**Two-way tunnel tug (AGV)**

**Who and why**
- Small and mid-sized factories buy from our catalogue. They push parts carts by hand and want a low driverless tug that drives under a cart, couples to it and tows it.
- Aisles are too narrow to turn a train, so it must tow equally well in both directions.

**Carts and site (fixed)**
- Cart: 1,000 kg loaded, on its own castors; underside 295 to 305 mm above the floor; 520 mm free between castors.
- Two sockets for 30 mm tow pins, 416 mm apart on the centre line. The leading one pulls.
- Magnetic floor tape, 125 kHz floor tags and 24 V chargers are in place.
- Dry, level indoor floors with ridges and dips up to 8 mm.

**Targets**
- 40 m/min with a full cart, reached within 4 s.
- Couple or release within 2 s, at least 20 mm into the socket. A misaligned cart must not be lifted.
- Coupling survives a snatch of 9.81 kN.
- Follow a 1 m radius with a cart. Turn on the spot alone, with an attendant.
- At most 1.85 m long and 200 kg.
- Eight hours per charge, with half the trips empty and a quarter of the time standing.
- One person changes the battery without tools; pack at most 18 kg.
- One person with hand tools can get a dead tug rolling, even under a cart.

**Safety**
- Meets ISO 3691-4: stops before it reaches a person in its path.
- Can be stopped and locked off at either end, and its lamps are seen from front and side.

**Business**
- 100 a year, at a middle price.
- We are a sheet-metal and machine shop. There is no money for press tools, castings or large moulds, and two fitters build each tug.

## Design

**What the cart asks of the wheels**

I assume 180 kg for the tug, so the train is 1,180 kg. At a rolling resistance of 2% it needs 1,180 × 9.81 × 0.02 = 231 N. Accelerating at 0.2 m/s² (full speed in 3.3 s) adds 236 N, so starting takes about 470 N.

The other hard case is the snatch: 9.81 kN on a pin, halfway up its exposed 50 mm.

**Fitting everything under 295 mm**

The deck lies at 280. A battery bay fills the middle, 320 long between two bulkheads. A drive unit swivels 375 from the middle at each end, with castors beyond it at 633. The pin modules end 156 above the floor, so on a level floor the 125 mm wheels turn beneath them. This overlap keeps the length at 1,650.

| Choice | Taken | Alternative | Why it loses |
|---|---|---|---|
| Drive | Two swivelling units, two wheels each | One such unit | Its motors are rated for 2 × 12 / 0.0625 = 384 N, so every start would take their peak; its 600 N on the floor would need a grip of 0.78 |
| Steering | Speed difference of a unit's wheels | Steering motor | Two more motors and gears; the wheels already give 192 N × 0.31 m = 60 N m |
| Pin | Spring lifts, crank lowers | Actuator lifts | Under a misaligned cart it pushes with its full stall force |
| Battery | Side drawer | Lid in the deck | The electrics lie above the pack and would have to come out first |

**Pull and grip**

Each wheel has a 150 W gearmotor giving 8.6 N m at 150 rpm. A 28:40 gear pair makes that 12 N m at 105 rpm; 102 rpm gives 40 m/min. Four wheels pull 4 × 12 / 0.0625 = 768 N, so grip is the limit.

Two springs of 230 N and the unit's weight put about 600 N on each unit's wheels. The suspension hinge hangs only 52 above the floor and 245 from the swivel, so a pull shifts 52 / 245 = 0.21 of itself off the trailing unit. Starting then needs a grip of 235 / (600 − 49) = 0.43.

The wheels move 10 down and 15 up. A rocker tilts each unit 4.2° either way, so both its wheels bear on uneven floor. Two taper roller bearings carry the swivel.

**A pin that yields**

The pin is hollow. Its spring pushes with 110 N when raised and 181 N when lowered. A worm gearmotor turns a crank of 26 throw that presses the pin down; against the spring it needs at most 181 N × 0.026 m = 4.7 N m of its 10 N m. Half a turn at 30 rpm takes 1 s. At the top the crank stands 2 clear, so a pin snapping into its socket hits a polyurethane washer and spares the gearbox.

In the snatch the pin bends over its bush: 9,810 N × 34 mm / 2,296 mm³ = 145 MPa. The leading pin is pulled towards the middle, which presses its guide block against the bulkhead. The block pries on the bulkhead's top edge, and each lower M8 screw takes about 6.3 kN. In the highest socket the pull acts about 12 higher, which raises these to 199 MPa and 8.6 kN. A 12 mm pad behind the bulkhead holds their threads.

**Changing the pack, freeing a dead tug**

The 24 V, 60 Ah pack weighs 16 kg and rides in a drawer with 400 mm of travel, which unplugs it. Two feet drop as the drawer opens and stand 3 above the floor, so the open drawer cannot tip the tug.

An M12 screw at each nose is turned with an 18 mm socket. Just under four turns swing that end's drive wheels 15 up, and the tug rolls on its castors. This takes about 2.6 kN and 8 N m.

**People in the way**

Each end has a laser scanner, a foam bumper, a stop button and a key switch. Button and key sit on the nose's upright face: on top, a cart longer than about 1 m would cover the button, and beyond 1.4 m the key too. The key folds, so that it stays behind the bumper's stroke. The keys are in series, so either locks the tug off. A safety relay cuts the motors and the supply that holds the brakes open. At a grip of 0.43 the train brakes at (516 + 231) / 1,180 = 0.63 m/s² and needs 0.35 m from full speed. The scanner field reaches 0.8 m beyond the cart, which leaves 0.45 m for reaction.

**Making a hundred a year**

| Pieces | Material | Process and what it asks |
|---|---|---|
| Frame | S235, bulkheads S355, mostly 4 to 6 mm | Laser-cut, welded; tenons locate the bulkheads, bearing pads are faced after welding |
| Deck, hatches | S235, 3 mm | Laser-cut; deck lipped on the brake |
| Door, battery tray | DC01 | Laser-cut, tray bent, welded |
| Cheeks, bogie plates, swing arms | S235, 8 to 10 mm | Laser-cut, arms bent; fits bored or reamed |
| Pans | Stainless 304, 2 mm | Laser-cut, bent; leaves the tape's field alone |
| End covers | ABS, 3 mm | Vacuum-formed; 2.6° draft |
| Bezels, lenses | Resin | Printed, no tool |
| Hubs, posts, housings, wheel gears | C45 | Turned; gears hobbed, teeth hardened |
| Tow pins | C45 | Turned, hardened, ground, chromed |
| Tyres | TPU | Injected onto grooved rims; one small mould |
| Guide blocks | Aluminium 6061-T6 | Milled, bored and tapped |
| Spacers, pegs, spring seats | 11SMnPb30 | Turned from bar |

Motors, bearings, castors, slides, battery, scanners, bumpers and drivers are bought.

**Leads through a turning post**

Motor and tape-sensor leads rise through the swivel post's 25 mm bush into a free loop that takes the twist. Power and signal cables pass the bulkheads on opposite sides. Distributor boxes gather the short leads, and each end cover unplugs with one lead.

**Building and reaching it**

1. Weld, machine and coat the frame; fit slides, bumpers and castors.
2. Raise each finished drive unit from below, then add springs and their bridge.
3. Lower the pin modules through the hatch openings. They come out the same way.
4. Slide in the electrical plate, lay the cables and hang the drawer.
5. Fit scanners, covers, trims, deck and hatches.

**Check against the brief**

| Target | Verdict |
|---|---|
| 1,000 kg, 40 m/min, within 4 s, both ways | Met by calculation where grip is 0.43 or more; dusty floors to be tested |
| Fits under and between castors | Met: 280 high with pins down; 461 wide with its castors swung across |
| Coupling | Met: 1 s; 25 mm into the highest socket; spring force only |
| Snatch 9.81 kN | To be tested: in the highest socket the pin takes 199 MPa and the bulkhead about 180 × 46.5 / 34 = 246 MPa, against yields of 305 for C45 and 355 for S355 |
| 1 m radius | Met: 375 / sin 25° = 890 mm |
| Turning on the spot | Met: both units swivel 90°, at creep speed with an enabling switch held |
| Length, mass | Length met: 1,650 mm. Mass not shown: 180 kg is an estimate without the larger pack and the covers' supports; it must be summed from the parts and weighed |
| 8 mm ridges and dips | Met for one at a time: 15 up, 10 down, 15 ground clearance; missed where a ridge right beside a dip makes up to 16. Wheel travel both ways and ground clearance must exceed that, with the room under the pin modules worked out anew, and are to be tested |
| Eight hours | Missed for want of reserve, and to be tested: (154 + 24) / 2 × 0.75 = 67 W at the wheels, about 90 W from the pack, and 67 W for electronics, about 75 W with a 90% converter, make 165 W against 1,440 Wh / 8 h = 180 W. The drivers hold the four brakes open at half voltage and thus a quarter of the power, 7 W; at full voltage they would take 29 W, and the sum would be 189 W. The 15 W left are too few for the guesses in this sum. An 18 kg pack would give 180 × 18 / 16 = 202 W, but it would be about 15 taller and only 8 are free above it, so its room in the bay must be worked out |
| Battery change | Met: no tools, 16 kg |
| Dead tug | Met when alone and under carts up to 1.5 m long: two screws, one socket; under longer ones the reach to the screws is to be tested. With its pins up it takes the cart along, at 231 N against 196 N for the cart alone |
| Tape, tags, 24 V | Met for tape and tags, by magnetic sensors and a 125 kHz reader. Whether the chargers suit a LiFePO4 pack must be asked of the buyer |
| ISO 3691-4 | To be tested; the flanks stay open |
| Stop and lock-off at both ends, lamps | Met when alone and under carts up to 1.5 m long, which leave both noses free; under longer ones the reach to stop button and key and the sight of the lamps are to be tested |
| 100 a year, no large tooling | Tooling met: one small mould and two forming tools. The rate isn't shown: the fitters' hours per tug must be worked out |
| Middle price | Not costed; parts and hours must be priced before release |

Some weaknesses stay open. Nothing watches the flanks, so beyond 30° of swivel the tug only creeps under an attendant's hand. In gentler curves it drives itself, and a risk assessment must settle whether these need side scanners. With a cart the swivels stay within 25°, because a strong side pull could lift one side's castors; at the safe speeds it takes 37 of the 98 N m that they resist. The pin spring is meant for more than a million strokes, but its margin is an estimate: for about 900 MPa of shear its wire must be chosen and its fatigue life worked out. The covers are not steps, but people will tread on them and could break through: horns and rubber buffers bear only their two ends. Each needs a steel support between these that bears a person, its section and room still to be worked out.

**A small pack, rough floors and weak covers**

The model that follows doesn't have the larger pack, the longer wheel travel and clearance, or the covers' supports yet. All hold up its release; until the covers are done, it doesn't run among people even on trial.

design.py (build123d, millimetres) builds the pieces and their assembly, and ends with product, the parts list, where each made piece names the folder of its shop programs. Its other words: bodies: what moves as one, the first standing still; joins: how the copies of a body hold; joints: a tree, each at 0 in the pose drawn; stops: copies that meet at the end of a range; couples: gears, screws, belts and cables; followers: pushed along until they touch; rolls: how it runs on the floor; springs: their two ends; cables: drawn only; order: each copy with the way it comes from, and how far; show: about six seconds of the product at work; along: threaded on before the wire is fixed; bends: pressed aside as the other moves; carries: the load of its use; yearly: how many are made in a year; spec: the ratings, loads, sizes and flows of such a product; drives: what moves each axis; tools: tool points with their payload. Part 1 of 5:

FILE: design.py
"""Two-way tunnel tug (AGV): two swivelling differential drives, two tow pins, a battery cassette.

X runs along the body. Whatever belongs to one end is laid out for the rear (+X) and turned half round for the front.
"""
import functools
import math

from build123d import *


UP = (Align.CENTER, Align.CENTER, Align.MIN)
DOWN = (Align.CENTER, Align.CENTER, Align.MAX)
X, Y, Z = Vector(1, 0, 0), Vector(0, 1, 0), Vector(0, 0, 1)

# Metric coarse threads and their holes
PITCH = {3: 0.5, 4: 0.7, 5: 0.8, 6: 1.0, 8: 1.25, 10: 1.5, 12: 1.75}
CLEAR = {3: 3.4, 4: 4.5, 5: 5.5, 6: 6.6, 8: 9, 10: 11, 12: 13.5}
SINK = 2.24  # ISO 10642 head, in screw diameters

# ---- Side walls
WALL_Y, WALL_T = 223, 4
INSIDE_Y = WALL_Y - WALL_T
SKIRT_Z, WALL_TOP = 15, 273
DRIVE_X, ARCH_HALF, ARCH_Z, ARCH_SLOPE, ARCH_R = 375, 150, 131, 60, 50
SHELF_Z, RISER_X = 74, 700
SHELF_HOLES, SHELF_HOLE_D = [(720, -110), (720, 110)], 10
# one end, from the drive arch round to the deck: x, z, corner radius
WALL_END = [(566, SKIRT_Z, 2), (572, 62, 8), (686, 62, 22), (713, SKIRT_Z, 2), (748, SKIRT_Z, 3), (759, 28, 6), (759, SHELF_Z + 1, 8),
            (RISER_X, SHELF_Z + 1, 2), (RISER_X, 121, 2), (741, 121, 18), (741, 176, 30), (636, 176, 50), (598, 229, 45), (441, WALL_TOP, 0)]
ARCH_GUARD_HOLES = [(s * x, z) for s in (-1, 1) for x, z in ((104, 125), (140, 64))]  # M6, about the arch's middle
PORT_AT, PORT_D, PORT_SCREWS, PORT_CAP_T = (203, 128), 41, [(-26, 15), (26, 15)], 3
WINDOW_AT, WINDOW = (398, 251), (45, 16)
TRIM_T, TRIM_X, TRIM_Z = 2, 164, (186, 265.5)
TRIM_TIP = [(610, 186, 4), (616, 201, 8), (596, 226, 40), (455, TRIM_Z[1], 20)]
TRIM_SCREWS, COVER_SCREWS = [(182, 245), (182, 205)], [(503, 235), (565, 206)]

# ---- Deck and hatches
DECK_Z, DECK_T, DECK_X, DECK_LIP = 280, 3, 440, 14
DECK_Y = WALL_Y + 0.5 + DECK_T
DECK_SCREWS = [(x, y) for x in (-400, 400) for y in (-206, 206)]
HATCH_X, HATCH_Y, HATCH_R, SEAM = (156, 410), 183, 12, 0.6
PIN_X = 208
HATCH_SCREWS = [(x, y) for x in (168, 400) for y in (-174, 174)] + [(400, 0)]
COLLAR_SCREWS = [(x, y) for x in (-35, 35) for y in (-30, 30)]  # the hatch's screws round the pin, into its guide block
BOSS_D, BOSS_H, BOSS_SPIGOT = 24, 32, 12

# ---- Frame
TOP_T, TOP_X, TOP_WINDOW = 6, 422, (386, 160)
TOP_Z = DECK_Z - DECK_T - TOP_T
BAY_X, BULKHEAD_T = 160, 6
BULKHEAD_X = BAY_X + BULKHEAD_T
TENON_Y, TENON, TENON_PLAY = 195, (20, 5), 0.3  # each bulkhead's two tenons place it in the top frame
FLOOR_Z, FLOOR_T = 29, 4  # flush with the door's sill
TIE_Y, TIE_Z, TIE_W, TIE_T = 104, 171, 30, 6
END_X, END_T, END_SLOT = 560, 5, (664, 73)
END_WALL_X, END_WALL_T, END_WALL_TOP = 684, 4, 185
RAIL_X, RAIL_R, RAIL_T, RAIL_Z = 767, 1100, 4, 25
LOOM_HOLE, SIGNAL_HOLE, POWER_HOLE = 44, (185, 228), (-150, 243)
TAG_AT, TAG_SCREWS, STRAP_AT = (130, 40), (-20, 20), (-150, 40)

# ---- Bumpers and castors
BUMPER_Y, BUMPER_DEEP, BUMPER_Z, BUMPER_H = 216, 58, 51, 42
BUMPER_SCREWS, BUMPER_LEAD = (-10, -3.5, 3.5, 10), -1.8  # degrees along the rail
BUMPER_BACK = 10  # its aluminium back; the other 48 are foam, which gives half its depth
LEAD_SLOT = 12  # the bumper's and the scanner's leads are laid in from an edge, with their plugs on
CASTOR_AT, CASTOR_H, CASTOR_D, CASTOR_W, CASTOR_TRAIL = (633, 176), 100, 65, 32, 22
CASTOR_HOLES = [(x, y) for x in (-31, 31) for y in (-26, 26)]
END_Z = CASTOR_H + END_T

# ---- End covers; "u" runs down the sloping top from the deck, depths are square to it
COVER_X, COVER_Z, COVER_SLOPE, COVER_T = 442, 274, 4.3, 3
COVER_Y, NOSE_X, NOSE_R, CORNER_R, COVER_HEM, COVER_DRAFT, COVER_EDGE = 218, 786, 525, 60, 152, 2.6, 6
COVER_TOP = Plane(Pos(COVER_X, 0, COVER_Z) * Rot(0, COVER_SLOPE, 0))
COVER_CUT = [(512, 245), (590, 220), (625, COVER_HEM)]  # the hem behind the side wall
HORN_Y, HORN_Z = (165, 205), 252  # the end wall's two horns bear the cover's nose
BUFFER, BUFFER_Y, BUFFER_STUD = (30, 30), 95, 10  # two rubber buffers bear its inner edge
FRONT_RECESS, REAR_RECESS = (137, 164, 350), (154, 80, 300)  # middle in u, length, width
RECESS_DEEP, RECESS_DRAFT, RECESS_R, RECESS_RIM, RECESS_LEDGE, PANEL_T = 15, 5, 7, 5, 9, 2  # round corners
# stop button and key sit on a flat on the nose, where a cart leaves them free: y, and the height above the hem
NOSE_FLAT, NOSE_STOP, NOSE_KEY = 1.5, (-17, 40), (22, 40)
NOSE_FACE = Plane((NOSE_X, 0, COVER_HEM), x_dir=Y, z_dir=(math.cos(math.radians(COVER_DRAFT)), 0, math.sin(math.radians(COVER_DRAFT)))).offset(-NOSE_FLAT)
SCREEN_U, SCREEN, SCREEN_BODY, SCREEN_SCREWS = 140, (133, 202, 12), (102, 174, 26), (112, 186)
FRONT_BUTTONS, PORTS_AT = [(155, 131), (196, 131)], (100, 131)
PORT_SOCKETS, PORTS_SCREWS = [(-17, 20, 20), (3, 8, 20), (16, 8, 20)], [(-15, 20), (5, 20)]
REAR_U, REAR_BUTTON_Y, REAR_SOCKET_Y = 152, 61, 121
STOP_HOLE, BUTTON_HOLE = 22.3, 19.2
BEZEL_T, BEZEL_BAND, LENS_BAND = 3, (15, 76), (45, 62)
BEZEL_SIDE = [(614, 260), (614, 222), (660, 175), (660, 150)]  # its outer end, x and z
BEZEL_FRONT = [(190, 240, 0), (58, 220, 8), (41, 194, 8), (41, 181, 8), (60, 155, 0)]  # its brow and inner end: y, z, corner radius
LENS_X, LENS_Y, LENS_T, LENS_SEAM, LENS_CORNERS = 682, 57, 5, 1.5, (2, 12)  # its ends' upper and lower radius
BEZEL_SIDE_SCREWS, BEZEL_FRONT_SCREWS = [(623, 236), (672, 188)], [(76, 214), (52, 180)]
LAMP_LEAD, LAMP_HOLE = (120, 196), 11  # y and z; the lead's M8 plug passes, and the lens covers it
BRACKET_T, BRACKET_Y, BRACKET_U, STANDOFF_H = 2, 186, (53, 140), 12
SCANNER_X, SCANNER_Z, SCANNER_SCREWS, SCANNER_LEAD = 732, 150, [(0, -24), (0, 24)], (-18, 0)
SCANNER_FOOT, SCANNER_H = (46, 60, 8), 73
SCANNER_BRACKET_T, SCANNER_FIXINGS = 3, [(-25, 175), (25, 175)]

# ---- Battery cassette
DOOR_X, DOOR_Z, DOOR_T, DOOR_GAP = 162, (30, 262), 2, 1
HANDLE_Z, HANDLE, HANDLE_DISH, HANDLE_SCREWS = 210, (112, 70), (88, 48, 14), (100, 58)
VENT_AT, VENT_PITCH, VENT_D = (94, 219), 11, 4
POCKET_W, POCKET_Z, POCKET_DEEP, POCKET_T = 50, (38, 133), 26, 4
LATCH_Z, LATCH_H, LATCH_DEEP, LATCH_THROW, BOLT_D = 44, 70, 19, 15, 8
LATCH_SCREWS = [(-13, 56), (13, 14)]
SLIDE, SLIDE_T, SLIDE_Y, SLIDE_Z = (400, 45, 12.7), 1.2, -197, 62  # full-extension drawer slides and their front end
SLIDE_SCREWS, TRAY_SCREWS = (-160, 0, 160), (-162, -2, 126)
TRAY_T, TRAY_H, TRAY_Z, TRAY_LIP = 3, 56, 34, 24
TRAY_X = BAY_X - SLIDE[2]
BATTERY_Z = TRAY_Z + TRAY_T
# two feet drop as the drawer passes the sill, and stand just off the floor; the sill folds them in again
FOOT_X, FOOT_Y, FOOT_Z, FOOT_GAP = 110, -177, 45, 3  # the lug's face, the pivot, and the sole above the floor
FOOT_T, FOOT_BORE, FOOT_HEEL, FOOT_R, FOOT_SLOT = 8, 8.2, 12, 4, 11  # the heel lies behind the pivot, and stops on the slot's end
FOOT_LUG, FOOT_PIN, FOOT_WASHER = (16, 22, 10), (8, 10), (8.4, 16, 1.6)  # the lug's half length, height and thickness; ISO 7379 shoulder
HEEL = (FOOT_HEEL - FOOT_R, FOOT_Z - FOOT_GAP - FOOT_R)  # the centre of its rounding, behind and below the pivot
FOOT_FOLD = round(math.degrees(math.atan2(*HEEL) + math.acos((FOOT_Z - FLOOR_Z - FOOT_R) / math.hypot(*HEEL))), 1)  # lying on the battery floor
BATTERY, BATTERY_PLAY, BATTERY_GRIP = (284, 320, 120), 1.5, (120, 50, 32)  # it stands loose between the feet's lugs and the lip
BATTERY_Y = FOOT_Y + FOOT_LUG[0] + BATTERY_PLAY + BATTERY[1] / 2
TRAY_END = BATTERY_Y + BATTERY[1] / 2 + BATTERY_PLAY
POLE_Z, POLES, POLE_SCREWS = 95, (36, -36), (-22, 22)
BOLT_Y = -WALL_Y + DOOR_T + POCKET_DEEP - LATCH_DEEP + 8

# ---- Drive unit, about the swivel axis
WHEEL_D, WHEEL_W, WHEEL_Y, RIM_D, DISH_D, DISH_DEEP = 125, 40, 135, 110, 98, 8
AXLE_Z = WHEEL_D / 2
MODULE, GEAR_TEETH, PINION_TEETH, BACKLASH = 2, 40, 28, 0.1
MOTOR_X = MODULE * (GEAR_TEETH + PINION_TEETH) / 2
MOTOR_FLANGE, MOTOR_PCD, MOTOR_PILOT, MOTOR_SHAFT, MOTOR_KEY = 80, 94, 40, 12, 4  # 80 mm gearmotor flange
PAN_T, PAN_Y, PAN_Z = 2, 131.5, SKIRT_Z  # PAN_Y is the inside of its lips
CHEEK_Y, CHEEK_T, CHEEK_X, CHEEK_Z = 90, 10, 112, (PAN_Z + PAN_T, 106)
CHEEK_TOP_SCREWS, PAN_SCREW_Z, TAPE_Z = (-85, 0, 85), 85, 40
BOGIE_T, GUARD_T, GUARD_Y = 8, 1.5, (84, 132)
HUB_NECK, HUB_GAP = 72, 1.5  # guard and pan close round the hub here
BOGIE_Z = CHEEK_Z[1] + BOGIE_T
GEAR_Y, GEAR_W, GEAR_BORE, GEAR_PCD = 112, 16, 52, 62
PINION_Y, PINION_HUB = 101, (30, 10)
AXLE_D, AXLE_BODY, WHEEL_BEARING = 20, 30, (20, 42, 12)  # 6004-2RS seats
BEARING_Y = (GEAR_Y + 2, WHEEL_Y + WHEEL_W - DISH_DEEP - WHEEL_BEARING[2])
CAP_Y = BEARING_Y[1] + WHEEL_BEARING[2]
TAPE, TAPE_LEAD, LEAD_HOLE = (26, 210, 24), (16, -79, 92), 12  # sensor bar; its lead's place and height

# ---- Rocker: the drive unit tilts on its post about a fore-and-aft axis, so that both wheels bear alike
POST_FLANGE, POST_FLAT, POST_EDGE, ROCK_GAP = (84, 18), 37, 1, 3
POST_Z = BOGIE_Z + ROCK_GAP
ROCK_Z = POST_Z + POST_FLANGE[1] / 2
ROCK = round(math.degrees(math.asin(ROCK_GAP / (POST_FLANGE[0] / 2 - POST_EDGE))), 1)  # the flange's rim meets the bogie plate
ROCK_BUSH, ROCK_SPIGOT, ROCK_FLOAT = (12, 14, 12, 20), (10, 15), 0.2  # bore, outside, length, flange; diameter, length; a side
LUG, LUG_T, LUG_TENON, LUG_SCREWS = (54, 23), 12, (16, 6), (-19, 19)
LUG_X = POST_FLAT + ROCK_FLOAT + (ROCK_BUSH[1] - ROCK_BUSH[0]) / 2
ROCK_SPRING, ROCK_SPRING_Y = (16, 16), 29  # 400 N/mm, squeezed by 2: the pair resists roll with 12 N m a degree
ROCK_SEAT, ROCK_POCKET = (ROCK_SPRING[0], 11), (20, 9)  # the seat centres its end, and the pocket lets it bulge

# ---- Swivel
TAPER = (40, 68, 19, 14.5)  # 32008: bore, outside, width, cup width
SEAL = (50, 72, 8)
POST_BORE, CABLE_BUSH = 28, (25, 28, 16.5, 35)
HOUSING_Z, HOUSING_D, HOUSING_FLANGE, HOUSING_PCD = BOGIE_Z + LUG[1] + 2, 86, (116, 8), 102
LOWER_Z = HOUSING_Z + SEAL[2] + 1
UPPER_Z = LOWER_Z + TAPER[2] + 6
DISC_Z, DISC_TEETH, SENSOR_TEETH, DISC_STEPS = UPPER_Z + TAPER[2], 88, 52, (2, 6, 8)  # module 1; the sensor stays within one turn
NUT_Z, NUT_H = DISC_Z + sum(DISC_STEPS), 11
POST_TOP = NUT_Z + NUT_H + 2
SENSOR_X, SENSOR_PILOT, SENSOR_EARS = -(DISC_TEETH + SENSOR_TEETH) / 2, (20, 3), (-32, 32)  # the ears lie outside the pinion
SWIVEL, SWIVEL_STOP = 90, 100  # the largest working angle, and the hard stop
PEG_R, PEG, PEG_SPIGOT = 72, (16, 22), 12
PEG_ANGLE = 180 - SWIVEL_STOP - 2 * math.degrees(math.asin(PEG[0] / 2 / PEG_R))
LIMIT_ANGLE = 180 - SWIVEL_STOP  # the switch sees the peg from 95 degrees up to the hard stop

# ---- Suspension. The hinge hangs low under the end plate, so that a pull shifts little load on or off the wheels
PIVOT_X, PILLOW_Y, PILLOW_L, PILLOW_H, PILLOW_BOLTS = 620, 95, 127, 33.3, (-47.5, 47.5)  # UCP204 foot
PAD_W, PAD_T, PAD_STOP = 40, 15, (6, 5)  # faced after welding; the shoulder at its outer end places the pillow block
PAD_Z = CASTOR_H - PAD_T
PIVOT_Z = PAD_Z - PILLOW_H
DOWEL, DOWEL_PRESS, DOWEL_SLIP = (5.01, 20), 4.98, 5.05  # 5 m6, and the reamers for its two ends
DOWEL_IN, SHAFT_DOWELS = 10, (-58, 58)  # a round dowel places the arm, and a diamond pin clocks it
SHAFT_D, SHAFT_END, SHAFT_Y, SHAFT_FLAT, SHAFT_SCREWS = 30, (20, 33), PILLOW_Y - 12.7, 9, (-40, 0, 40)
ARM_Z, ARM_T, ARM_Y, TAIL_Y, ARM_BEND = HOUSING_Z + HOUSING_FLANGE[1], 10, 88, 68, 12
ARM_TOP, LEG_X, LEG_Z = ARM_Z + ARM_T, PIVOT_X + SHAFT_FLAT, PIVOT_Z - 16
SPRING_X, SPRING_Y, SEAT, SEAT_SPIGOT = 458, 58, (26, 12), PEG_SPIGOT
BRIDGE_Z, BRIDGE_W, BRIDGE_T, BRIDGE_SCREWS = 230, 60, 10, [(x, y) for x in (-16, 16) for y in (-201, 201)]
BRIDGE_TOP, LEDGE = BRIDGE_Z + BRIDGE_T, (BRIDGE_W, 28, 10)
SPRING = dict(wire=4, outer=36, active_coils=8, free_length=96, fitted_length=BRIDGE_Z - ARM_TOP)  # 10 N/mm, 230 N each
DROOP, LIFT = -2.3, 3.5  # degrees: 10 down and 15 up at the wheels
BUMP_D = 20
BUMP_Z = round(PIVOT_Z + (BRIDGE_Z - PIVOT_Z - (PIVOT_X - SPRING_X + BUMP_D / 2 - 0.5) * math.sin(math.radians(LIFT))) / math.cos(math.radians(LIFT)), 1)

# ---- Lift screw, reached from the nose between bumper and cover. Screwed home, its ball nut is the droop stop;
# four turns out with an 18 mm socket (2.6 kN, 8 N m) draw the arm's leg forward and the wheels off the floor.
# There two thin nuts, locked together on the screw, meet the lift block, so that the socket can't bend the arm against its bump stop
JACK, JACK_Y, JACK_Z, JACK_BLOCK = (12, 90), 50, 122, (80, 31, 12)
JACK_SLOT = (16, 3)  # its width, and its end's centre below the screw; it runs up through the arm's bend
BALL_SEAT, BALL_NUT = (24, 5), (19, 18)  # the flat seat, which bridges the slot; the nut's hexagon and its whole length


def seat_x(angle):
    """Where the ball nut's seat meets the leg when the arm has swung so far."""
    rim = math.sqrt(BALL_SEAT[0] ** 2 - JACK_SLOT[0] ** 2) / 2 if angle < 0 else -BALL_SEAT[0] / 2
    return round(PIVOT_X + SHAFT_FLAT / math.cos(math.radians(angle)) + (JACK_Z + rim - PIVOT_Z) * math.tan(math.radians(angle)), 1)


JACK_TRAVEL, JACK_NUT = seat_x(LIFT) - seat_x(DROOP) - 0.1, (JACK[0], 18, 6)  # ISO 4035

# ---- Tow pin module, about the pin's axis
PIN_D, STROKE, PIN_TAIL, PIN_PITCH, PIN_BORE = 30, 50, (24, 10), 1.5, (18, 110)
FLANGE_D, FLANGE_PCD, WIPER = 75, 60, (30, 38, 5)
FLANGE_T = 9
FLANGE_Z = DECK_Z - FLANGE_T
BLOCK_X, BLOCK_Y, BLOCK_H, BLOCK_STEP = PIN_X - BULKHEAD_X, 58, 51, (-23, 15)  # the step's y and height
BLOCK_Z, BLOCK_SEAT = DECK_Z - DECK_T - BLOCK_H, (FLANGE_D + 0.2, FLANGE_T - DECK_T)
BLOCK_BOLTS, BLOCK_SCREWS = [(y, z) for y in (-40, 40) for z in (248, 262)], [(-24, 255), (24, 255)]
BLOCK_PAD = (110, 34, 12)  # behind the bulkhead; the block's bolts go into it from under the hatch
BLOCK_PAD_Z = TOP_Z - BLOCK_PAD[1] / 2  # flush with the bulkhead's top: a 5 mm fillet along it leads the pin's pull into the top frame
BUSH = (30, 34, 20)
LIFT_Z, LIFT_T, LIFT_X, LIFT_Y, TAB_W = 214, 8, 33, (-34.5, BLOCK_Y - 8.5), 10
PIN_Z = LIFT_Z + LIFT_T - PIN_TAIL[1]
PIN_BUFFER, ROLLER_FREE = (PIN_D - 1, 44, BLOCK_Z - LIFT_Z - LIFT_T), 2  # the buffer is stretched over the pin, and stops it so far short of the roller
ROLLER, ROLLER_STUD, THROW, CRANK_T = (16, 11), (6, 16), (STROKE + ROLLER_FREE) / 2, 12  # KR 16 cam follower, close beside the pin
CRANK_Z, CRANK_Y = LIFT_Z + LIFT_T + ROLLER_FREE + ROLLER[0] / 2 - THROW, -36
CAM_R, CAM_LEAD, CAM_GAP = THROW + ROLLER[0] / 2, 8, 2  # the crank's half disc; its edges pass the switch so many degrees before the dead centres
CRANK_SWITCH = (CRANK_Y - CRANK_T / 2, CRANK_Z)  # y and z
CAGE_T, CAGE_X, CAGE_Z, CAGE_SCREWS = 3, 41, 156, [(-30, 167), (30, 167)]
WORM_PLATE_T, WORM_PILOT, WORM_SCREWS = 5, 24, [(x, z) for x in (-16, 32) for z in (-21, 21)]
PIN_SWITCHES = [(22, LIFT_Z + LIFT_T / 2 - drop) for drop in (0, STROKE)]
PIN_ROD, PIN_ROD_THREAD = (11, 100), 11
PIN_SPRING = dict(wire=2.1, outer=17, active_coils=42, free_length=240, fitted_length=PIN_Z + PIN_BORE[1] - CAGE_Z - CAGE_T)  # 110 to 181 N

# ---- Electrics
PLATE, PLATE_SCREWS = (300, 390, 4), [(x, y) for x in (-115, 115) for y in (-TIE_Y, TIE_Y)]
PLATE_Z = TIE_Z + PLATE[2]
BOARD, BOARD_HOLES, BOARD_RISE = (170, 100, 1.6), [(x, y) for x in (-80, 0, 80) for y in (-45, 45)], 8
BOARD_Z = PLATE_Z + BOARD_RISE
# the board's plugs; the front's lie opposite the rear's
END_PLUGS = {"bay": (76, 24), "end": (76, -16), "safety": (58, -26), "driver": (36, -42)}
BOARD_PLUGS = {**{f"{end} {name}": (s * x, s * y) for end, s in (("front", -1), ("rear", 1)) for name, (x, y) in END_PLUGS.items()},
               "supply": (-60, -41), "relay": (14, -42), "radio": (-16, -42), "pin driver": (-16, 42)}
# units on the plate: each copy's x, y and turn; length, width, height. Each has a fixing ear at both ends of its length
UNITS = {"Driver": ([(-78, 152, 180), (78, -152, 0)], 110, 80, 36), "Main fuse": ([(80, 180, 0)], 70, 26, 28),
         "Contactor": ([(-22, 80, 0), (52, 80, 0)], 46, 46, 42), "Precharge resistor": ([(119, 80, 0)], 30, 16, 16),
         "Power block": ([(54, 135, 0)], 100, 30, 24), "Pin driver": ([(-104, 78, 0)], 60, 36, 24), "Converter": ([(-66, -82, 0)], 70, 34, 26),
         "Safety relay": ([(52, -80, 0)], 110, 44, 48), "Radio": ([(-66, -168, 0)], 60, 36, 22)}
UNIT_EAR = 6
BOX, BOX_PITCH, BOX_SCREWS = (166, 20, 30), 14, (-70, 70)  # ten-way M8 distributor
BAY_BOX, COVER_BOX_U = (325, 215), 325  # one faces inboard under each hatch, one is bonded in each cover
END_BOX, END_BOX_Z, END_BOX_SCREWS, END_SOCKETS = (120, 30, 20), 160, (-50, 50), (-36, 0, 36)  # for bumper, scanner and cover
COLLAR_H, PLUG, ELBOW = 3, (8, 6, 9.6, 30), (12, 8, 15, 26)  # a socket's collar; M8 and angled M12 plug: thread and body, across and long
ELBOW_LEAD = (11, 24, 20)  # its side arm: across, long, height
MOTOR_CABLE, PIN_CABLE, TRUNK, UMBILICAL, COAX, TRUNK_Y, TRUNK_CLIPS = 8, 5, 9, 7, 3, 208, (300, 520)
MOTOR_LANE, TRUNK_LANE, UPPER_LANE = 6, 6.5, 10  # from the middle of their grommet
AERIAL, AERIAL_AT = (20, 60, 3), (472, 148)  # on the front bridge, under the plastic cover


# ======== Features and sketches that several pieces share

def outline(points):
    """A closed sketch through (x, y) or (x, y, corner radius)."""
    with BuildSketch() as sketch:
        with BuildLine():
            Polyline(*[p[:2] for p in points], close=True)
        make_face()
        for x, y, radius in [p for p in points if len(p) > 2 and p[2]]:
            fillet(sketch.vertices().sort_by_distance((x, y, 0))[0], radius)
    face = sketch.sketch.face()
    return Sketch([face if face.normal_at().Z > 0 else -face])


def both_ways(half):
    """A half outline and its mirror image across x = 0."""
    return half + [(-p[0], *p[1:]) for p in reversed(half)]


def folded(centre_line, t, radius):
    """The section of a sheet t thick, bent with this inside radius."""
    with BuildSketch() as sketch:
        with BuildLine():
            FilletPolyline(*centre_line, radius=radius + t / 2)
        trace(line_width=t)
    return sketch.sketch


def at(x, y, z, way=Z):
    """A place whose z axis points this way."""
    return Location(Plane((x, y, z), z_dir=way))


def polar(radius, *angles):
    return [(radius * math.cos(math.radians(a)), radius * math.sin(math.radians(a))) for a in angles]


def holes(d, points, z=0):
    with Locations(*[(x, y, z) for x, y in points]):
        Hole(d / 2)


def sunk_holes(size, points, z, way=Z):
    with Locations(*[at(x, y, z, way) for x, y in points]):
        CounterSinkHole(CLEAR[size] / 2, SINK * size / 2, counter_sink_angle=90)


def led_in(d, depth, places, mouth=None):
    """Holes with a countersunk mouth."""
    with Locations(*places):
        CounterSinkHole(d / 2, (mouth or d + 1) / 2, depth=depth, counter_sink_angle=90)


def blind(d, depth, places):
    with Locations(*places):
        Cylinder(d / 2, depth, align=DOWN, mode=Mode.SUBTRACT)


def tapped(size, depth, places):
    """Blind threads, drilled three pitches deeper."""
    blind(size, depth, places)
    blind(size - PITCH[size], depth + 3 * PITCH[size], places)


def lead_slot(length):
    """From a lead at the origin along +x."""
    with BuildSketch() as slot:
        SlotCenterPoint((length / 2, 0), (length, 0), LEAD_SLOT)
    return slot.sketch


def contour(steps, edge, inside=False):
    """The (radius, z) line of a turned surface given as (diameter, length) steps from z = 0, its sharp corners chamfered."""
    way, line, z = -1 if inside else 1, [], 0
    radii = [d / 2 for d, _ in steps]
    for k, (d, length) in enumerate(steps):
        r = d / 2
        start, end = [d > 0 and (n < 0 or n == len(steps) or way * (r - radii[n]) > edge + 0.2) for n in (k - 1, k + 1)]
        line += [(r - way * edge, z), (r, z + edge)] if start else [(r, z)]
        z += length
        line += [(r, z - edge), (r - way * edge, z)] if end else [(r, z)]
    return line


def half_section(outside, bore=None, edge=0.5):
    """The sketch to revolve for a turned piece."""
    bore = bore or [(0, sum(length for _, length in outside))]
    return Plane.XZ * outline(contour(outside, edge) + contour(bore, edge, True)[::-1])


def turned(outside, bore=None, edge=0.5):
    with BuildPart() as piece:
        revolve(half_section(outside, bore, edge), Axis.Z)
    return piece.part


def tooth_gaps(module, teeth, backlash):
    """The gaps of a 20 degree involute gear, with a tooth on +x."""
    pitch, pressure = module * teeth / 2, math.radians(20)
    base, root, tip = pitch * math.cos(pressure), pitch - 1.25 * module, pitch + 1.1 * module
    involute = lambda a: math.tan(a) - a
    half_gap = lambda r: math.degrees((math.pi * module / 2 + backlash) / (2 * pitch) - involute(pressure) + involute(math.acos(min(base / r, 1))))
    low = max(base, root + 0.35 * module)
    radii = [low + (tip - low) * (k / 5) ** 1.5 for k in range(6)]
    with BuildSketch() as gap:
        with BuildLine():
            flanks = [[polar(r, s * half_gap(r))[0] for r in radii] for s in (-1, 1)]
            feet = [polar(root, s * 0.45 * half_gap(low))[0] for s in (-1, 1)]
            for flank, foot in zip(flanks, feet):
                TangentArc(flank[0], foot, tangent=-(Spline(*flank) % 0))
            Line(*feet)
            Line(flanks[0][-1], flanks[1][-1])
        make_face()
    return [Rot(0, 0, 360 * (k + 0.5) / teeth) * gap.sketch.face() for k in range(teeth)]


# ======== Welded frame: MIG fillet welds, powder-coated as one

def side_wall(door):
    """Drawn as seen from outside; y is the height above the floor."""
    lean = (ARCH_Z - SKIRT_Z) / math.tan(math.radians(ARCH_SLOPE))
    arch = [(DRIVE_X - ARCH_HALF, SKIRT_Z, 2), (DRIVE_X - ARCH_HALF + lean, ARCH_Z, ARCH_R),
            (DRIVE_X + ARCH_HALF - lean, ARCH_Z, ARCH_R), (DRIVE_X + ARCH_HALF, SKIRT_Z, 2)]
    mirrored = lambda points: [(s * x, z) for s in (-1, 1) for x, z in points]
    with BuildPart() as wall:
        with BuildSketch():
            add(outline(both_ways(arch + WALL_END)))
            with Locations(*mirrored([WINDOW_AT])):
                RectangleRounded(*WINDOW, 2, mode=Mode.SUBTRACT)
            if door:
                with Locations((0, sum(DOOR_Z) / 2)):
                    RectangleRounded(2 * (DOOR_X + DOOR_GAP), DOOR_Z[1] - DOOR_Z[0] + 2 * DOOR_GAP, 2, mode=Mode.SUBTRACT)
        extrude(amount=WALL_T)
        holes(PORT_D, mirrored([PORT_AT]))
        holes(CLEAR[3], mirrored([(PORT_AT[0] + x, PORT_AT[1] + z) for x, z in PORT_SCREWS]))
        holes(6, mirrored([(DRIVE_X + x, z) for x, z in ARCH_GUARD_HOLES]))
        holes(4, mirrored(TRIM_SCREWS))
        holes(CLEAR[4], mirrored(COVER_SCREWS))
        sunk_holes(4, [(-BAY_BOX[0] - x, BAY_BOX[1]) for x in BOX_SCREWS], WALL_T)  # under the trim
        if not door:
            holes(4, [(pole + x, POLE_Z) for pole in POLES for x in POLE_SCREWS])
    return wall.part


def make_near_wall():
    return side_wall(door=True)


def make_far_wall():
    return side_wall(door=False)


def make_bulkhead():
    with BuildPart() as bulkhead:
        with BuildSketch():
            add(outline(both_ways([(INSIDE_Y, SKIRT_Z), (INSIDE_Y, TOP_Z)])))
            with Locations((-TENON_Y, TOP_Z), (TENON_Y, TOP_Z)):
                Rectangle(*TENON, align=(Align.CENTER, Align.MIN))
        extrude(amount=BULKHEAD_T)
        holes(CLEAR[8], BLOCK_BOLTS)
        holes(LOOM_HOLE, [SIGNAL_HOLE, POWER_HOLE])
        holes(4, [(y, SLIDE_Z) for y in SLIDE_SCREWS] + [(TAG_AT[0] + y, TAG_AT[1]) for y in TAG_SCREWS] + [STRAP_AT])
    return bulkhead.part


def make_block_pad():
    """y is the height above the floor."""
    with BuildPart() as pad:
        with BuildSketch():
            with Locations((0, BLOCK_PAD_Z)):
                RectangleRounded(*BLOCK_PAD[:2], 4)
        extrude(amount=BLOCK_PAD[2])
        holes(8, BLOCK_BOLTS)
    return pad.part


def make_top_frame():
    """Each pin module lifts out through the window under its hatch."""
    near, (far, half) = BULKHEAD_X - 1, TOP_WINDOW
    with BuildPart() as frame:
        with BuildSketch():
            Rectangle(2 * TOP_X, 2 * INSIDE_Y)
            with GridLocations(near + far, 0, 2, 1):
                RectangleRounded(far - near, 2 * half, 10, mode=Mode.SUBTRACT)
            with Locations((0, -115), (0, 115)):
                RectangleRounded(264, 166, 12, mode=Mode.SUBTRACT)
            with GridLocations(BAY_X + BULKHEAD_X, 2 * TENON_Y, 2, 2):
                Rectangle(BULKHEAD_T + TENON_PLAY, TENON[0] + TENON_PLAY, mode=Mode.SUBTRACT)
        extrude(amount=TOP_T)
        holes(4, [(s * x, y) for s in (-1, 1) for x, y in HATCH_SCREWS])
        holes(BOSS_SPIGOT, DECK_SCREWS)
    return frame.part


def make_battery_floor():
    with BuildPart() as floor:
        Box(2 * BAY_X, 2 * INSIDE_Y, FLOOR_T, align=UP)
        holes(BOLT_D + 2, [(0, BOLT_Y)])
    return floor.part


def make_tie():
    with BuildPart() as tie:
        Box(2 * BAY_X, TIE_W, TIE_T, align=UP)
        holes(5, [(x, 0) for x, y in PLATE_SCREWS if y > 0])
    return tie.part


def make_end_plate():
    """Castor floor, riser and the shelf behind the bumper, in one bent piece."""
    mid, riser = END_T / 2, RISER_X - END_T / 2
    with BuildPart() as plate:
        line = [(END_X, CASTOR_H + mid), (riser, CASTOR_H + mid), (riser, SHELF_Z - mid), (RAIL_X + 5, SHELF_Z - mid)]
        extrude(Plane.XZ * folded(line, END_T, END_T), INSIDE_Y, both=True)
        with BuildSketch():
            with Locations((RAIL_X - RAIL_R, 0)):
                Circle(RAIL_R)
            with Locations((END_SLOT[0], 0)):
                RectangleRounded(200, 2 * END_SLOT[1], 8, align=(Align.MAX, Align.CENTER), mode=Mode.SUBTRACT)
        extrude(amount=END_Z, mode=Mode.INTERSECT)
        holes(CLEAR[8], [(CASTOR_AT[0] + x, s * CASTOR_AT[1] + y) for s in (-1, 1) for x, y in CASTOR_HOLES])
        holes(12, [(PIVOT_X + x, s * PILLOW_Y) for s in (-1, 1) for x in PILLOW_BOLTS])  # the pads' tap runs out here
        holes(SHELF_HOLE_D, SHELF_HOLES)
    return plate.part


def on_rail(angle, inward=0, way=1):
    """A place on the bumper rail's face, so many degrees from its middle."""
    return Pos(RAIL_X - RAIL_R, 0, 0) * Rot(0, 0, angle) * at(RAIL_R - inward, 0, BUMPER_Z, way * X)


RAIL_SPAN = math.degrees(math.asin((INSIDE_Y - 1) / RAIL_R))


def make_bumper_rail():
    section = outline([(RAIL_R - RAIL_T, RAIL_Z), (RAIL_R, RAIL_Z), (RAIL_R, SHELF_Z - END_T), (RAIL_R - RAIL_T, SHELF_Z - END_T)])
    with BuildPart() as rail:
        revolve(Pos(RAIL_X - RAIL_R, 0, 0) * Rot(0, 0, -RAIL_SPAN) * (Plane.XZ * section), Axis((RAIL_X - RAIL_R, 0, 0), Z), 2 * RAIL_SPAN)
        blind(CLEAR[6], 2 * RAIL_T, [on_rail(a, -1) for a in BUMPER_SCREWS])
        with BuildSketch(Plane(on_rail(BUMPER_LEAD).position, -Z, Rot(0, 0, BUMPER_LEAD).x_axis.direction)):
            add(lead_slot(BUMPER_Z))
        extrude(amount=2 * RAIL_T, both=True, mode=Mode.SUBTRACT)
    return rail.part


def make_end_wall():
    inner, outer = HORN_Y
    half = [(INSIDE_Y, END_Z), (INSIDE_Y, COVER_HEM - 5), (outer, COVER_HEM - 5, 3), (outer, HORN_Z, 5), (inner, HORN_Z, 5), (inner, END_WALL_TOP, 8)]
    with BuildPart() as wall:
        extrude(outline(both_ways(half)), END_WALL_T)
        sunk_holes(4, [(y, END_BOX_Z) for y in END_BOX_SCREWS], END_WALL_T)
        holes(4, SCANNER_FIXINGS)
        holes(CLEAR[JACK[0]], [(JACK_Y, JACK_Z)])
    return wall.part


def make_lift_block():
    """It stands on the end plate, behind the end wall, and spreads the lift screw's pull as far as the bearing pad."""
    width, height, t = JACK_BLOCK
    with BuildPart() as block:
        extrude(outline(both_ways([(width / 2, 0), (width / 2, height, 8)])), t)
        holes(JACK[0], [(0, JACK_Z - END_Z)])
    return block.part


def make_bearing_pad():
    """About the cross shaft; z = 0 lies on the end plate."""
    with BuildPart() as pad:
        with BuildSketch():
            with Locations((PAD_STOP[0] / 2, 0)):
                RectangleRounded(PILLOW_L + PAD_STOP[0], PAD_W, 3)
        extrude(amount=PAD_T + PAD_STOP[1])
        with Locations((0, 0, PAD_T)):
            Box(PILLOW_L, PAD_W, PAD_STOP[1], align=UP, mode=Mode.SUBTRACT)
        holes(10, [(x, 0) for x in PILLOW_BOLTS])
    return pad.part


def make_bridge_ledge():
    with BuildPart() as ledge:
        extrude(outline(both_ways([(LEDGE[0] / 2, -LEDGE[1], 6), (LEDGE[0] / 2, 0)])), LEDGE[2])
        holes(8, [(x, y - INSIDE_Y) for x, y in BRIDGE_SCREWS if y > 0])
    return ledge.part


# ======== Deck, trims and end covers

def make_deck():
    side, top = DECK_Y - DECK_T / 2, DECK_T / 2
    with BuildPart() as deck:
        line = [(-side, DECK_T - DECK_LIP), (-side, top), (side, top), (side, DECK_T - DECK_LIP)]
        extrude(Plane.YZ * folded(line, DECK_T, DECK_T), DECK_X, both=True)
        with BuildSketch():
            with GridLocations(sum(HATCH_X), 0, 2, 1):
                RectangleRounded(HATCH_X[1] - HATCH_X[0] + 2 * SEAM, 2 * (HATCH_Y + SEAM), HATCH_R + SEAM)
        extrude(amount=DECK_T, mode=Mode.SUBTRACT)
        sunk_holes(4, DECK_SCREWS, DECK_T)
    return deck.part


def make_hatch():
    """About the tow pin."""
    with BuildPart() as hatch:
        with BuildSketch():
            with Locations((sum(HATCH_X) / 2 - PIN_X, 0)):
                RectangleRounded(HATCH_X[1] - HATCH_X[0], 2 * HATCH_Y, HATCH_R)
            Circle(FLANGE_D / 2 + SEAM, mode=Mode.SUBTRACT)
        extrude(amount=DECK_T)
        sunk_holes(4, [(x - PIN_X, y) for x, y in HATCH_SCREWS] + COLLAR_SCREWS, DECK_T)
    return hatch.part


BOSS_STEPS, BOSS_THREAD = [(BOSS_D, BOSS_H), (BOSS_SPIGOT + 0.04, TOP_T - 0.5)], 12


def make_deck_boss():
    """The bright boss behind each side window; it takes a deck screw."""
    with BuildPart() as boss:
        revolve(half_section(BOSS_STEPS), Axis.Z)
        tapped(4, BOSS_THREAD, [Pos(0, 0, BOSS_H + TOP_T - 0.5)])
    return boss.part


def make_trim():
    with BuildPart() as trim:
        with BuildSketch():
            add(outline([(TRIM_X, TRIM_Z[0], 2), *TRIM_TIP, (TRIM_X, TRIM_Z[1], 2)]))
            with Locations(WINDOW_AT):
                RectangleRounded(*WINDOW, 2, mode=Mode.SUBTRACT)
        extrude(amount=TRIM_T)
        holes(CLEAR[4], TRIM_SCREWS + COVER_SCREWS)
    return trim.part


def make_port_cap():
    with BuildPart() as cap:
        extrude(outline(both_ways([(22, -25, 12), (34, 23, 6)])), PORT_CAP_T)
        holes(3, PORT_SCREWS)
    return cap.part


@functools.cache
def nose(grow):
    """The end cover's drafted plan, grown or shrunk all round, from below the hem to above the deck."""
    below = 10
    grow += below * math.tan(math.radians(COVER_DRAFT))
    with BuildPart() as body:
        with BuildSketch(Plane.XY.offset(COVER_HEM - below)) as plan:
            with Locations((NOSE_X - NOSE_R, 0)):
                Circle(NOSE_R + grow)
            with Locations((COVER_X - 20, 0)):
                Rectangle(NOSE_R, 2 * (COVER_Y + grow), align=(Align.MIN, Align.CENTER), mode=Mode.INTERSECT)
            fillet([v for v in plan.vertices() if v.X > RISER_X and abs(v.Y) > 100], CORNER_R + grow)
        extrude(amount=DECK_Z - COVER_HEM + 2 * below, taper=COVER_DRAFT)
    return body.part


def cover_body(recess, wall):
    """The cover as a solid: its outside at wall = 0, the forming tool at wall = COVER_T."""
    u, length, width = recess
    deep = RECESS_DEEP + wall
    on_plane = lambda plane, edges: [e for e in edges if all(abs(plane.to_local_coords(e @ t).Z) < 0.01 for t in (0, 0.4, 1))]
    with BuildPart() as body:
        add(nose(-wall))
        split(bisect_by=COVER_TOP.offset(-wall), keep=Keep.BOTTOM)
        fillet([e for e in on_plane(COVER_TOP.offset(-wall), body.edges()) if e.center().X > COVER_X], COVER_EDGE - wall)
        with BuildSketch(COVER_TOP):
            with Locations((u, 0)):
                RectangleRounded(length + 2 * wall, width + 2 * wall, RECESS_R + wall)
        extrude(amount=-deep, taper=RECESS_DRAFT, mode=Mode.SUBTRACT)
        rim = body.faces().filter_by(COVER_TOP).sort_by(SortBy.AREA)[-1].inner_wires()[0].edges()
        fillet(body.edges().filter_by(lambda e: any(e.is_same(r) for r in rim)), RECESS_RIM - wall)
        if wall:
            fillet(on_plane(COVER_TOP.offset(-deep), body.edges()), wall)
        split(bisect_by=NOSE_FACE.offset(-wall), keep=Keep.BOTTOM)
    return body.part


def on_skirt(z, grow=0, x=None, y=None, hand=1):
    """A place on the cover's side at x, or on its front at y, whose z axis points outward."""
    lean = math.radians(COVER_DRAFT)
    grow -= (z - COVER_HEM) * math.tan(lean)
    if x:
        return at(x, hand * (COVER_Y + grow), z, (0, hand * math.cos(lean), math.sin(lean)))
    turn = math.asin(y / (NOSE_R + grow))
    way = (math.cos(turn) * math.cos(lean), hand * math.sin(turn) * math.cos(lean), math.sin(lean))
    return at(NOSE_X - NOSE_R + (NOSE_R + grow) * math.cos(turn), hand * y, z, way)


def bezel_screws(hand):
    return [on_skirt(z, x=x, hand=hand) for x, z in BEZEL_SIDE_SCREWS] + [on_skirt(z, y=y, hand=hand) for y, z in BEZEL_FRONT_SCREWS]


def lamp_lead(hand):
    return on_skirt(LAMP_LEAD[1], y=LAMP_LEAD[0], hand=hand)


def cover_side(over=0):
    """The cover as trimmed, seen from the side; over runs the cut on past the sheet."""
    top, knee, foot = COVER_CUT
    foot = (foot[0] + over * (foot[0] - knee[0]) / (knee[1] - foot[1]), foot[1] - over)
    return [(COVER_X - over, top[1]), (*top, 10), (*knee, 10), foot, (NOSE_X + 5, foot[1]), (NOSE_X + 5, DECK_Z), (COVER_X - over, DECK_Z)]


def recess_window(recess):
    """Seen from above."""
    u, length, width = recess
    with BuildSketch() as window:
        with Locations((round((COVER_TOP.location * Pos(u, 0, -RECESS_DEEP)).position.X), 0)):
            RectangleRounded(length - 2 * RECESS_LEDGE, width - 2 * RECESS_LEDGE, 5)
    return window.sketch


def end_cover(recess):
    with BuildPart() as cover:
        add(cover_body(recess, 0))
        add(cover_body(recess, COVER_T), mode=Mode.SUBTRACT)
        extrude(Plane.XZ * outline(cover_side()), WALL_Y, both=True, mode=Mode.INTERSECT)
        extrude(recess_window(recess), DECK_Z, mode=Mode.SUBTRACT)
        for d, spot in ((STOP_HOLE, NOSE_STOP), (BUTTON_HOLE, NOSE_KEY)):
            blind(d, 2 * COVER_T, [NOSE_FACE.location * Pos(*spot, 1)])
        blind(CLEAR[3], 2 * COVER_T, [p * Pos(0, 0, 1) for hand in (-1, 1) for p in bezel_screws(hand)])
        blind(LAMP_HOLE, 2 * COVER_T, [lamp_lead(hand) * Pos(0, 0, 1) for hand in (-1, 1)])
    return cover.part


def make_front_cover():
    return end_cover(FRONT_RECESS)


def make_rear_cover():
    return end_cover(REAR_RECESS)


def panel_blank(recess):
    u, length, width = recess
    with BuildPart() as panel:
        with BuildSketch():
            with Locations((u, 0)):
                RectangleRounded(length - 6, width - 6, RECESS_R - 1)
        extrude(amount=PANEL_T)
    return panel.part


def make_front_panel():
    with BuildPart() as panel:
        add(panel_blank(FRONT_RECESS))
        with BuildSketch():
            with Locations((SCREEN_U, 0)):
                RectangleRounded(SCREEN_BODY[0] + 1, SCREEN_BODY[1] + 1, 2)
            for u, length, width in PORT_SOCKETS:
                with Locations((PORTS_AT[0] + u, PORTS_AT[1])):
                    Rectangle(length + 0.6, width + 0.6)
        extrude(amount=PANEL_T, mode=Mode.SUBTRACT)
        holes(BUTTON_HOLE, FRONT_BUTTONS)
        holes(CLEAR[3], [(PORTS_AT[0] + u, PORTS_AT[1] + v) for u, v in PORTS_SCREWS])
        with Locations((SCREEN_U, 0)), GridLocations(*SCREEN_SCREWS, 2, 2):
            Hole(CLEAR[3] / 2)
    return panel.part


def make_rear_panel():
    with BuildPart() as panel:
        add(panel_blank(REAR_RECESS))
        holes(BUTTON_HOLE, [(REAR_U, s * y) for s in (-1, 1) for y in (REAR_BUTTON_Y, REAR_SOCKET_Y)])
    return panel.part


def lamp_band(inset):
    """The lamp window's prism, made smaller all round; each end sweeps up to a point."""
    top, bottom = LENS_BAND[0] + inset, LENS_BAND[1] - inset
    u = (LENS_X - COVER_X) / math.cos(math.radians(COVER_SLOPE)) + LENS_BAND[1] * math.sin(math.radians(COVER_SLOPE))
    upper, lower = [r * (bottom - top) / (LENS_BAND[1] - LENS_BAND[0]) for r in LENS_CORNERS]
    window = lambda end: outline([(end + inset, -top, upper), (end + inset, -bottom, lower), (end + 200, -bottom), (end + 200, -top)])
    with BuildPart() as band:
        extrude(Plane.XZ * window(u), WALL_Y + 20, dir=Y)
        extrude(Plane.YZ * window(LENS_Y), NOSE_X, dir=X, mode=Mode.INTERSECT)
    return COVER_TOP.location * band.part


def handed(part, hand):
    return part if hand > 0 else mirror(part, Plane.XZ)


@functools.cache
def bezel():
    with BuildPart() as piece:
        add(nose(BEZEL_T))
        add(nose(0.05), mode=Mode.SUBTRACT)
        split(bisect_by=COVER_TOP.offset(-BEZEL_BAND[0]), keep=Keep.BOTTOM)
        split(bisect_by=COVER_TOP.offset(-BEZEL_BAND[1]), keep=Keep.TOP)
        side = [(*p, 8) for p in BEZEL_SIDE] + [(NOSE_X + 20, BEZEL_SIDE[-1][1]), (NOSE_X + 20, BEZEL_SIDE[0][1])]
        extrude(Plane.XZ * outline(side), -WALL_Y - 10, mode=Mode.INTERSECT)
        front = BEZEL_FRONT + [(WALL_Y + 20, BEZEL_FRONT[-1][1]), (WALL_Y + 20, DECK_Z), (BEZEL_FRONT[0][0], DECK_Z)]
        extrude(Plane.YZ * outline(front), NOSE_X + 10, mode=Mode.INTERSECT)
        add(lamp_band(-LENS_SEAM), mode=Mode.SUBTRACT)
        blind(CLEAR[3], 3 * BEZEL_T, [p * Pos(0, 0, 2 * BEZEL_T) for p in bezel_screws(1)])
    return piece.part


@functools.cache
def lens():
    with BuildPart() as piece:
        add(nose(LENS_T))
        add(nose(0.05), mode=Mode.SUBTRACT)
        add(lamp_band(0), mode=Mode.INTERSECT)
        add(nose(1.6) & lamp_band(4.5), mode=Mode.SUBTRACT)  # room for the LED strip
    return piece.part


@functools.cache
def led_strip():
    with BuildPart() as piece:
        add(nose(1.4))
        add(nose(0.05), mode=Mode.SUBTRACT)
        add(lamp_band(5), mode=Mode.INTERSECT)
    return piece.part


def make_left_bezel():
    return handed(bezel(), 1)


def make_right_bezel():
    return handed(bezel(), -1)


def make_left_lens():
    return handed(lens(), 1)

def make_right_lens():
    return handed(lens(), -1)


def cover_bracket(hand):
    """Bonded under the cover's top; drawn in the frame of that top."""
    leg, top = INSIDE_Y - STANDOFF_H + BRACKET_T / 2, -COVER_T - BRACKET_T / 2
    spots = [COVER_TOP.to_local_coords(Vector(x, INSIDE_Y, z)) for x, z in COVER_SCREWS]
    with BuildPart() as bracket:
        line = [(hand * BRACKET_Y, top), (hand * leg, top), (hand * leg, min(p.Z for p in spots) - 11)]
        extrude(Plane.YZ.offset(BRACKET_U[0]) * folded(line, BRACKET_T, BRACKET_T), BRACKET_U[1] - BRACKET_U[0], dir=X)
        blind(7.1, 2 * STANDOFF_H, [at(p.X, hand * p.Y, p.Z, hand * Y) for p in spots])  # M4 clinch standoffs
    return bracket.part


def make_left_cover_bracket():
    return cover_bracket(1)


def make_right_cover_bracket():
    return cover_bracket(-1)


def make_scanner_bracket():
    """About the top of the scanner."""
    t, back = SCANNER_BRACKET_T, END_WALL_X + END_WALL_T - SCANNER_X
    with BuildPart() as bracket:
        extrude(Plane.XZ * folded([(back + t / 2, END_WALL_TOP - SCANNER_Z), (back + t / 2, t / 2), (20, t / 2)], t, t), 37, both=True)
        blind(CLEAR[4], t, [Pos(x, y, t) for x, y in SCANNER_SCREWS])
        extrude(Pos(*SCANNER_LEAD) * lead_slot(-back), t, dir=Z, mode=Mode.SUBTRACT)
        blind(CLEAR[4], t, [at(back + t, y, z - SCANNER_Z, X) for y, z in SCANNER_FIXINGS])
    return bracket.part


# ======== Battery cassette: door, tray and latch pocket are welded. It runs right out on its slides, and the pack lifts from it

def make_door():
    with BuildPart() as door:
        with BuildSketch():
            with Locations((0, sum(DOOR_Z) / 2)):
                RectangleRounded(2 * DOOR_X, DOOR_Z[1] - DOOR_Z[0], 2)
            with Locations((0, HANDLE_Z)):
                RectangleRounded(HANDLE_DISH[0] + 1, HANDLE_DISH[1] + 1, 3, mode=Mode.SUBTRACT)
                with GridLocations(*HANDLE_SCREWS, 2, 2):
                    Circle(CLEAR[3] / 2, mode=Mode.SUBTRACT)
            with Locations((0, sum(POCKET_Z) / 2)):
                RectangleRounded(POCKET_W, POCKET_Z[1] - POCKET_Z[0], 2, mode=Mode.SUBTRACT)
            with Locations((-VENT_AT[0], VENT_AT[1]), VENT_AT), GridLocations(VENT_PITCH, VENT_PITCH, 5, 5):
                Circle(VENT_D / 2, mode=Mode.SUBTRACT)
        extrude(amount=DOOR_T)
    return door.part


def make_battery_tray():
    side, mid, sides_end = TRAY_X - TRAY_T / 2, TRAY_T / 2, TRAY_END - 3 * TRAY_T
    with BuildPart() as tray:
        section = folded([(-side, TRAY_H), (-side, mid), (side, mid), (side, TRAY_H)], TRAY_T, TRAY_T)
        extrude(Plane.XZ.offset(WALL_Y - DOOR_T) * section, WALL_Y - DOOR_T + sides_end, dir=Y)
        lip = folded([(sides_end, mid), (TRAY_END + mid, mid), (TRAY_END + mid, TRAY_LIP)], TRAY_T, TRAY_T)
        extrude(Plane.YZ * lip, TRAY_X - 8 * TRAY_T, both=True)
        blind(BOLT_D + 1, TRAY_T, [Pos(0, BOLT_Y, TRAY_T)])
        with Locations(*[(s * (FOOT_X - FOOT_SLOT / 2), FOOT_Y + FOOT_HEEL) for s in (-1, 1)]):
            Box(FOOT_SLOT, WALL_Y, TRAY_T, align=(Align.CENTER, Align.MAX, Align.MIN), mode=Mode.SUBTRACT)
        blind(4, TRAY_T, [at(s * TRAY_X, y, SLIDE_Z - TRAY_Z, s * X) for s in (-1, 1) for y in TRAY_SCREWS])
    return tray.part


def make_foot_lug():
    """y is the height above the tray."""
    half, height, t = FOOT_LUG
    with BuildPart() as lug:
        extrude(outline(both_ways([(half, 0), (half, height, 6)])), t)
        holes(6, [(0, FOOT_Z - BATTERY_Z)])
    return lug.part


def make_drawer_foot():
    """As it stands, about its pivot. The belly's weight swings the sole past centre; the horn keeps it from folding too far."""
    sole = FOOT_GAP - FOOT_Z
    with BuildPart() as foot:
        extrude(outline([(4, sole, FOOT_R), (FOOT_HEEL, sole, FOOT_R), (FOOT_HEEL, 0, 10), (7, 15, 2), (-24, 4, 8), (-28, -14, 8)]), FOOT_T)
        holes(FOOT_BORE, [(0, 0)])
    return foot.part


def make_latch_pocket():
    """Its open side lies on y = 0."""
    side, back, foot = (POCKET_W + POCKET_T) / 2, POCKET_DEEP + POCKET_T / 2, TRAY_Z + TRAY_T
    with BuildPart() as pocket:
        extrude(folded([(-side, 0), (-side, back), (side, back), (side, 0)], POCKET_T, POCKET_T), POCKET_Z[1] + 12 - foot, dir=Z)
        blind(4, POCKET_T, [at(x, POCKET_DEEP + POCKET_T, LATCH_Z + z - foot, Y) for x, z in LATCH_SCREWS])
    return pocket.part


def make_electrical_plate():
    with BuildPart() as plate:
        with BuildSketch():
            RectangleRounded(PLATE[0], PLATE[1], 6)
        extrude(amount=PLATE[2])
        holes(CLEAR[5], PLATE_SCREWS)
        holes(4, UNIT_SCREWS)
        holes(4.2, BOARD_HOLES)  # M3 clinch standoffs
    return plate.part


UNIT_PLACES = {name: [Pos(x, y, PLATE_Z) * Rot(0, 0, turn) for x, y, turn in unit[0]] for name, unit in UNITS.items()}
UNIT_SCREWS = [(x + s * (length / 2 + UNIT_EAR), y) for copies, length, _, _ in UNITS.values() for x, y, _ in copies for s in (-1, 1)]


def make_controller_board():
    with BuildPart() as board:
        Box(*BOARD, align=UP)
        holes(3.2, BOARD_HOLES)
    return board.part


# ======== Drive unit but for the wheels

def make_cheek():
    """y is the height above the floor; the motor's flange lies on its upper face."""
    with BuildPart() as cheek:
        extrude(outline(both_ways([(CHEEK_X, CHEEK_Z[0], 5), (CHEEK_X, CHEEK_Z[1])])), CHEEK_T)
        holes(AXLE_D, [(0, AXLE_Z)])
        holes(MOTOR_PILOT, [(MOTOR_X, AXLE_Z)])  # H7; with the axle's seat it sets the gears' backlash
        holes(CLEAR[6], [(MOTOR_X + x, AXLE_Z + z) for x, z in MOTOR_SCREWS])
        tapped(5, 13, [at(x, CHEEK_Z[1], CHEEK_T / 2, Y) for x in CHEEK_TOP_SCREWS])
        tapped(5, 13, [at(s * CHEEK_X, z, CHEEK_T / 2, s * X) for s in (-1, 1) for z in (TAPE_Z, PAN_SCREW_Z)])
    return cheek.part


MOTOR_SCREWS = polar(MOTOR_PCD / 2, 45, 135, 225, 315)
CHEEK_MID = CHEEK_Y + CHEEK_T / 2


def make_bogie_plate():
    with BuildPart() as plate:
        with BuildSketch():
            RectangleRounded(2 * CHEEK_X, 2 * (CHEEK_Y + CHEEK_T + 2), 3)
            with GridLocations(2 * LUG_X + LUG_T, 0, 2, 1):
                Rectangle(LUG_T + TENON_PLAY, LUG_TENON[0] + TENON_PLAY, mode=Mode.SUBTRACT)
        extrude(amount=BOGIE_T)
        holes(POST_BORE + 12, [(0, 0)])
        sunk_holes(6, [(s * (LUG_X + LUG_T / 2), y) for s in (-1, 1) for y in LUG_SCREWS], 0, -Z)
        holes(CLEAR[5], [(x, s * CHEEK_MID) for x in CHEEK_TOP_SCREWS for s in (-1, 1)])
        holes(PEG_SPIGOT, [(-PEG_R, 0)])
    return plate.part


def make_rocker_lug():
    """y is the height above the bogie plate; the bush's flange lies on z = 0."""
    (width, height), (tenon, deep) = LUG, LUG_TENON
    with BuildPart() as lug:
        extrude(outline(both_ways([(tenon / 2, -deep, 1.5), (tenon / 2, 0), (width / 2, 0), (width / 2, height - 6, 3), (9, height, 10)])), LUG_T)
        led_in(ROCK_BUSH[1], LUG_T, [at(0, ROCK_Z - BOGIE_Z, 0, -Z)], ROCK_BUSH[1] + 2)  # H7
        tapped(6, 11, [at(x, 0, LUG_T / 2, -Y) for x in LUG_SCREWS])
    return lug.part
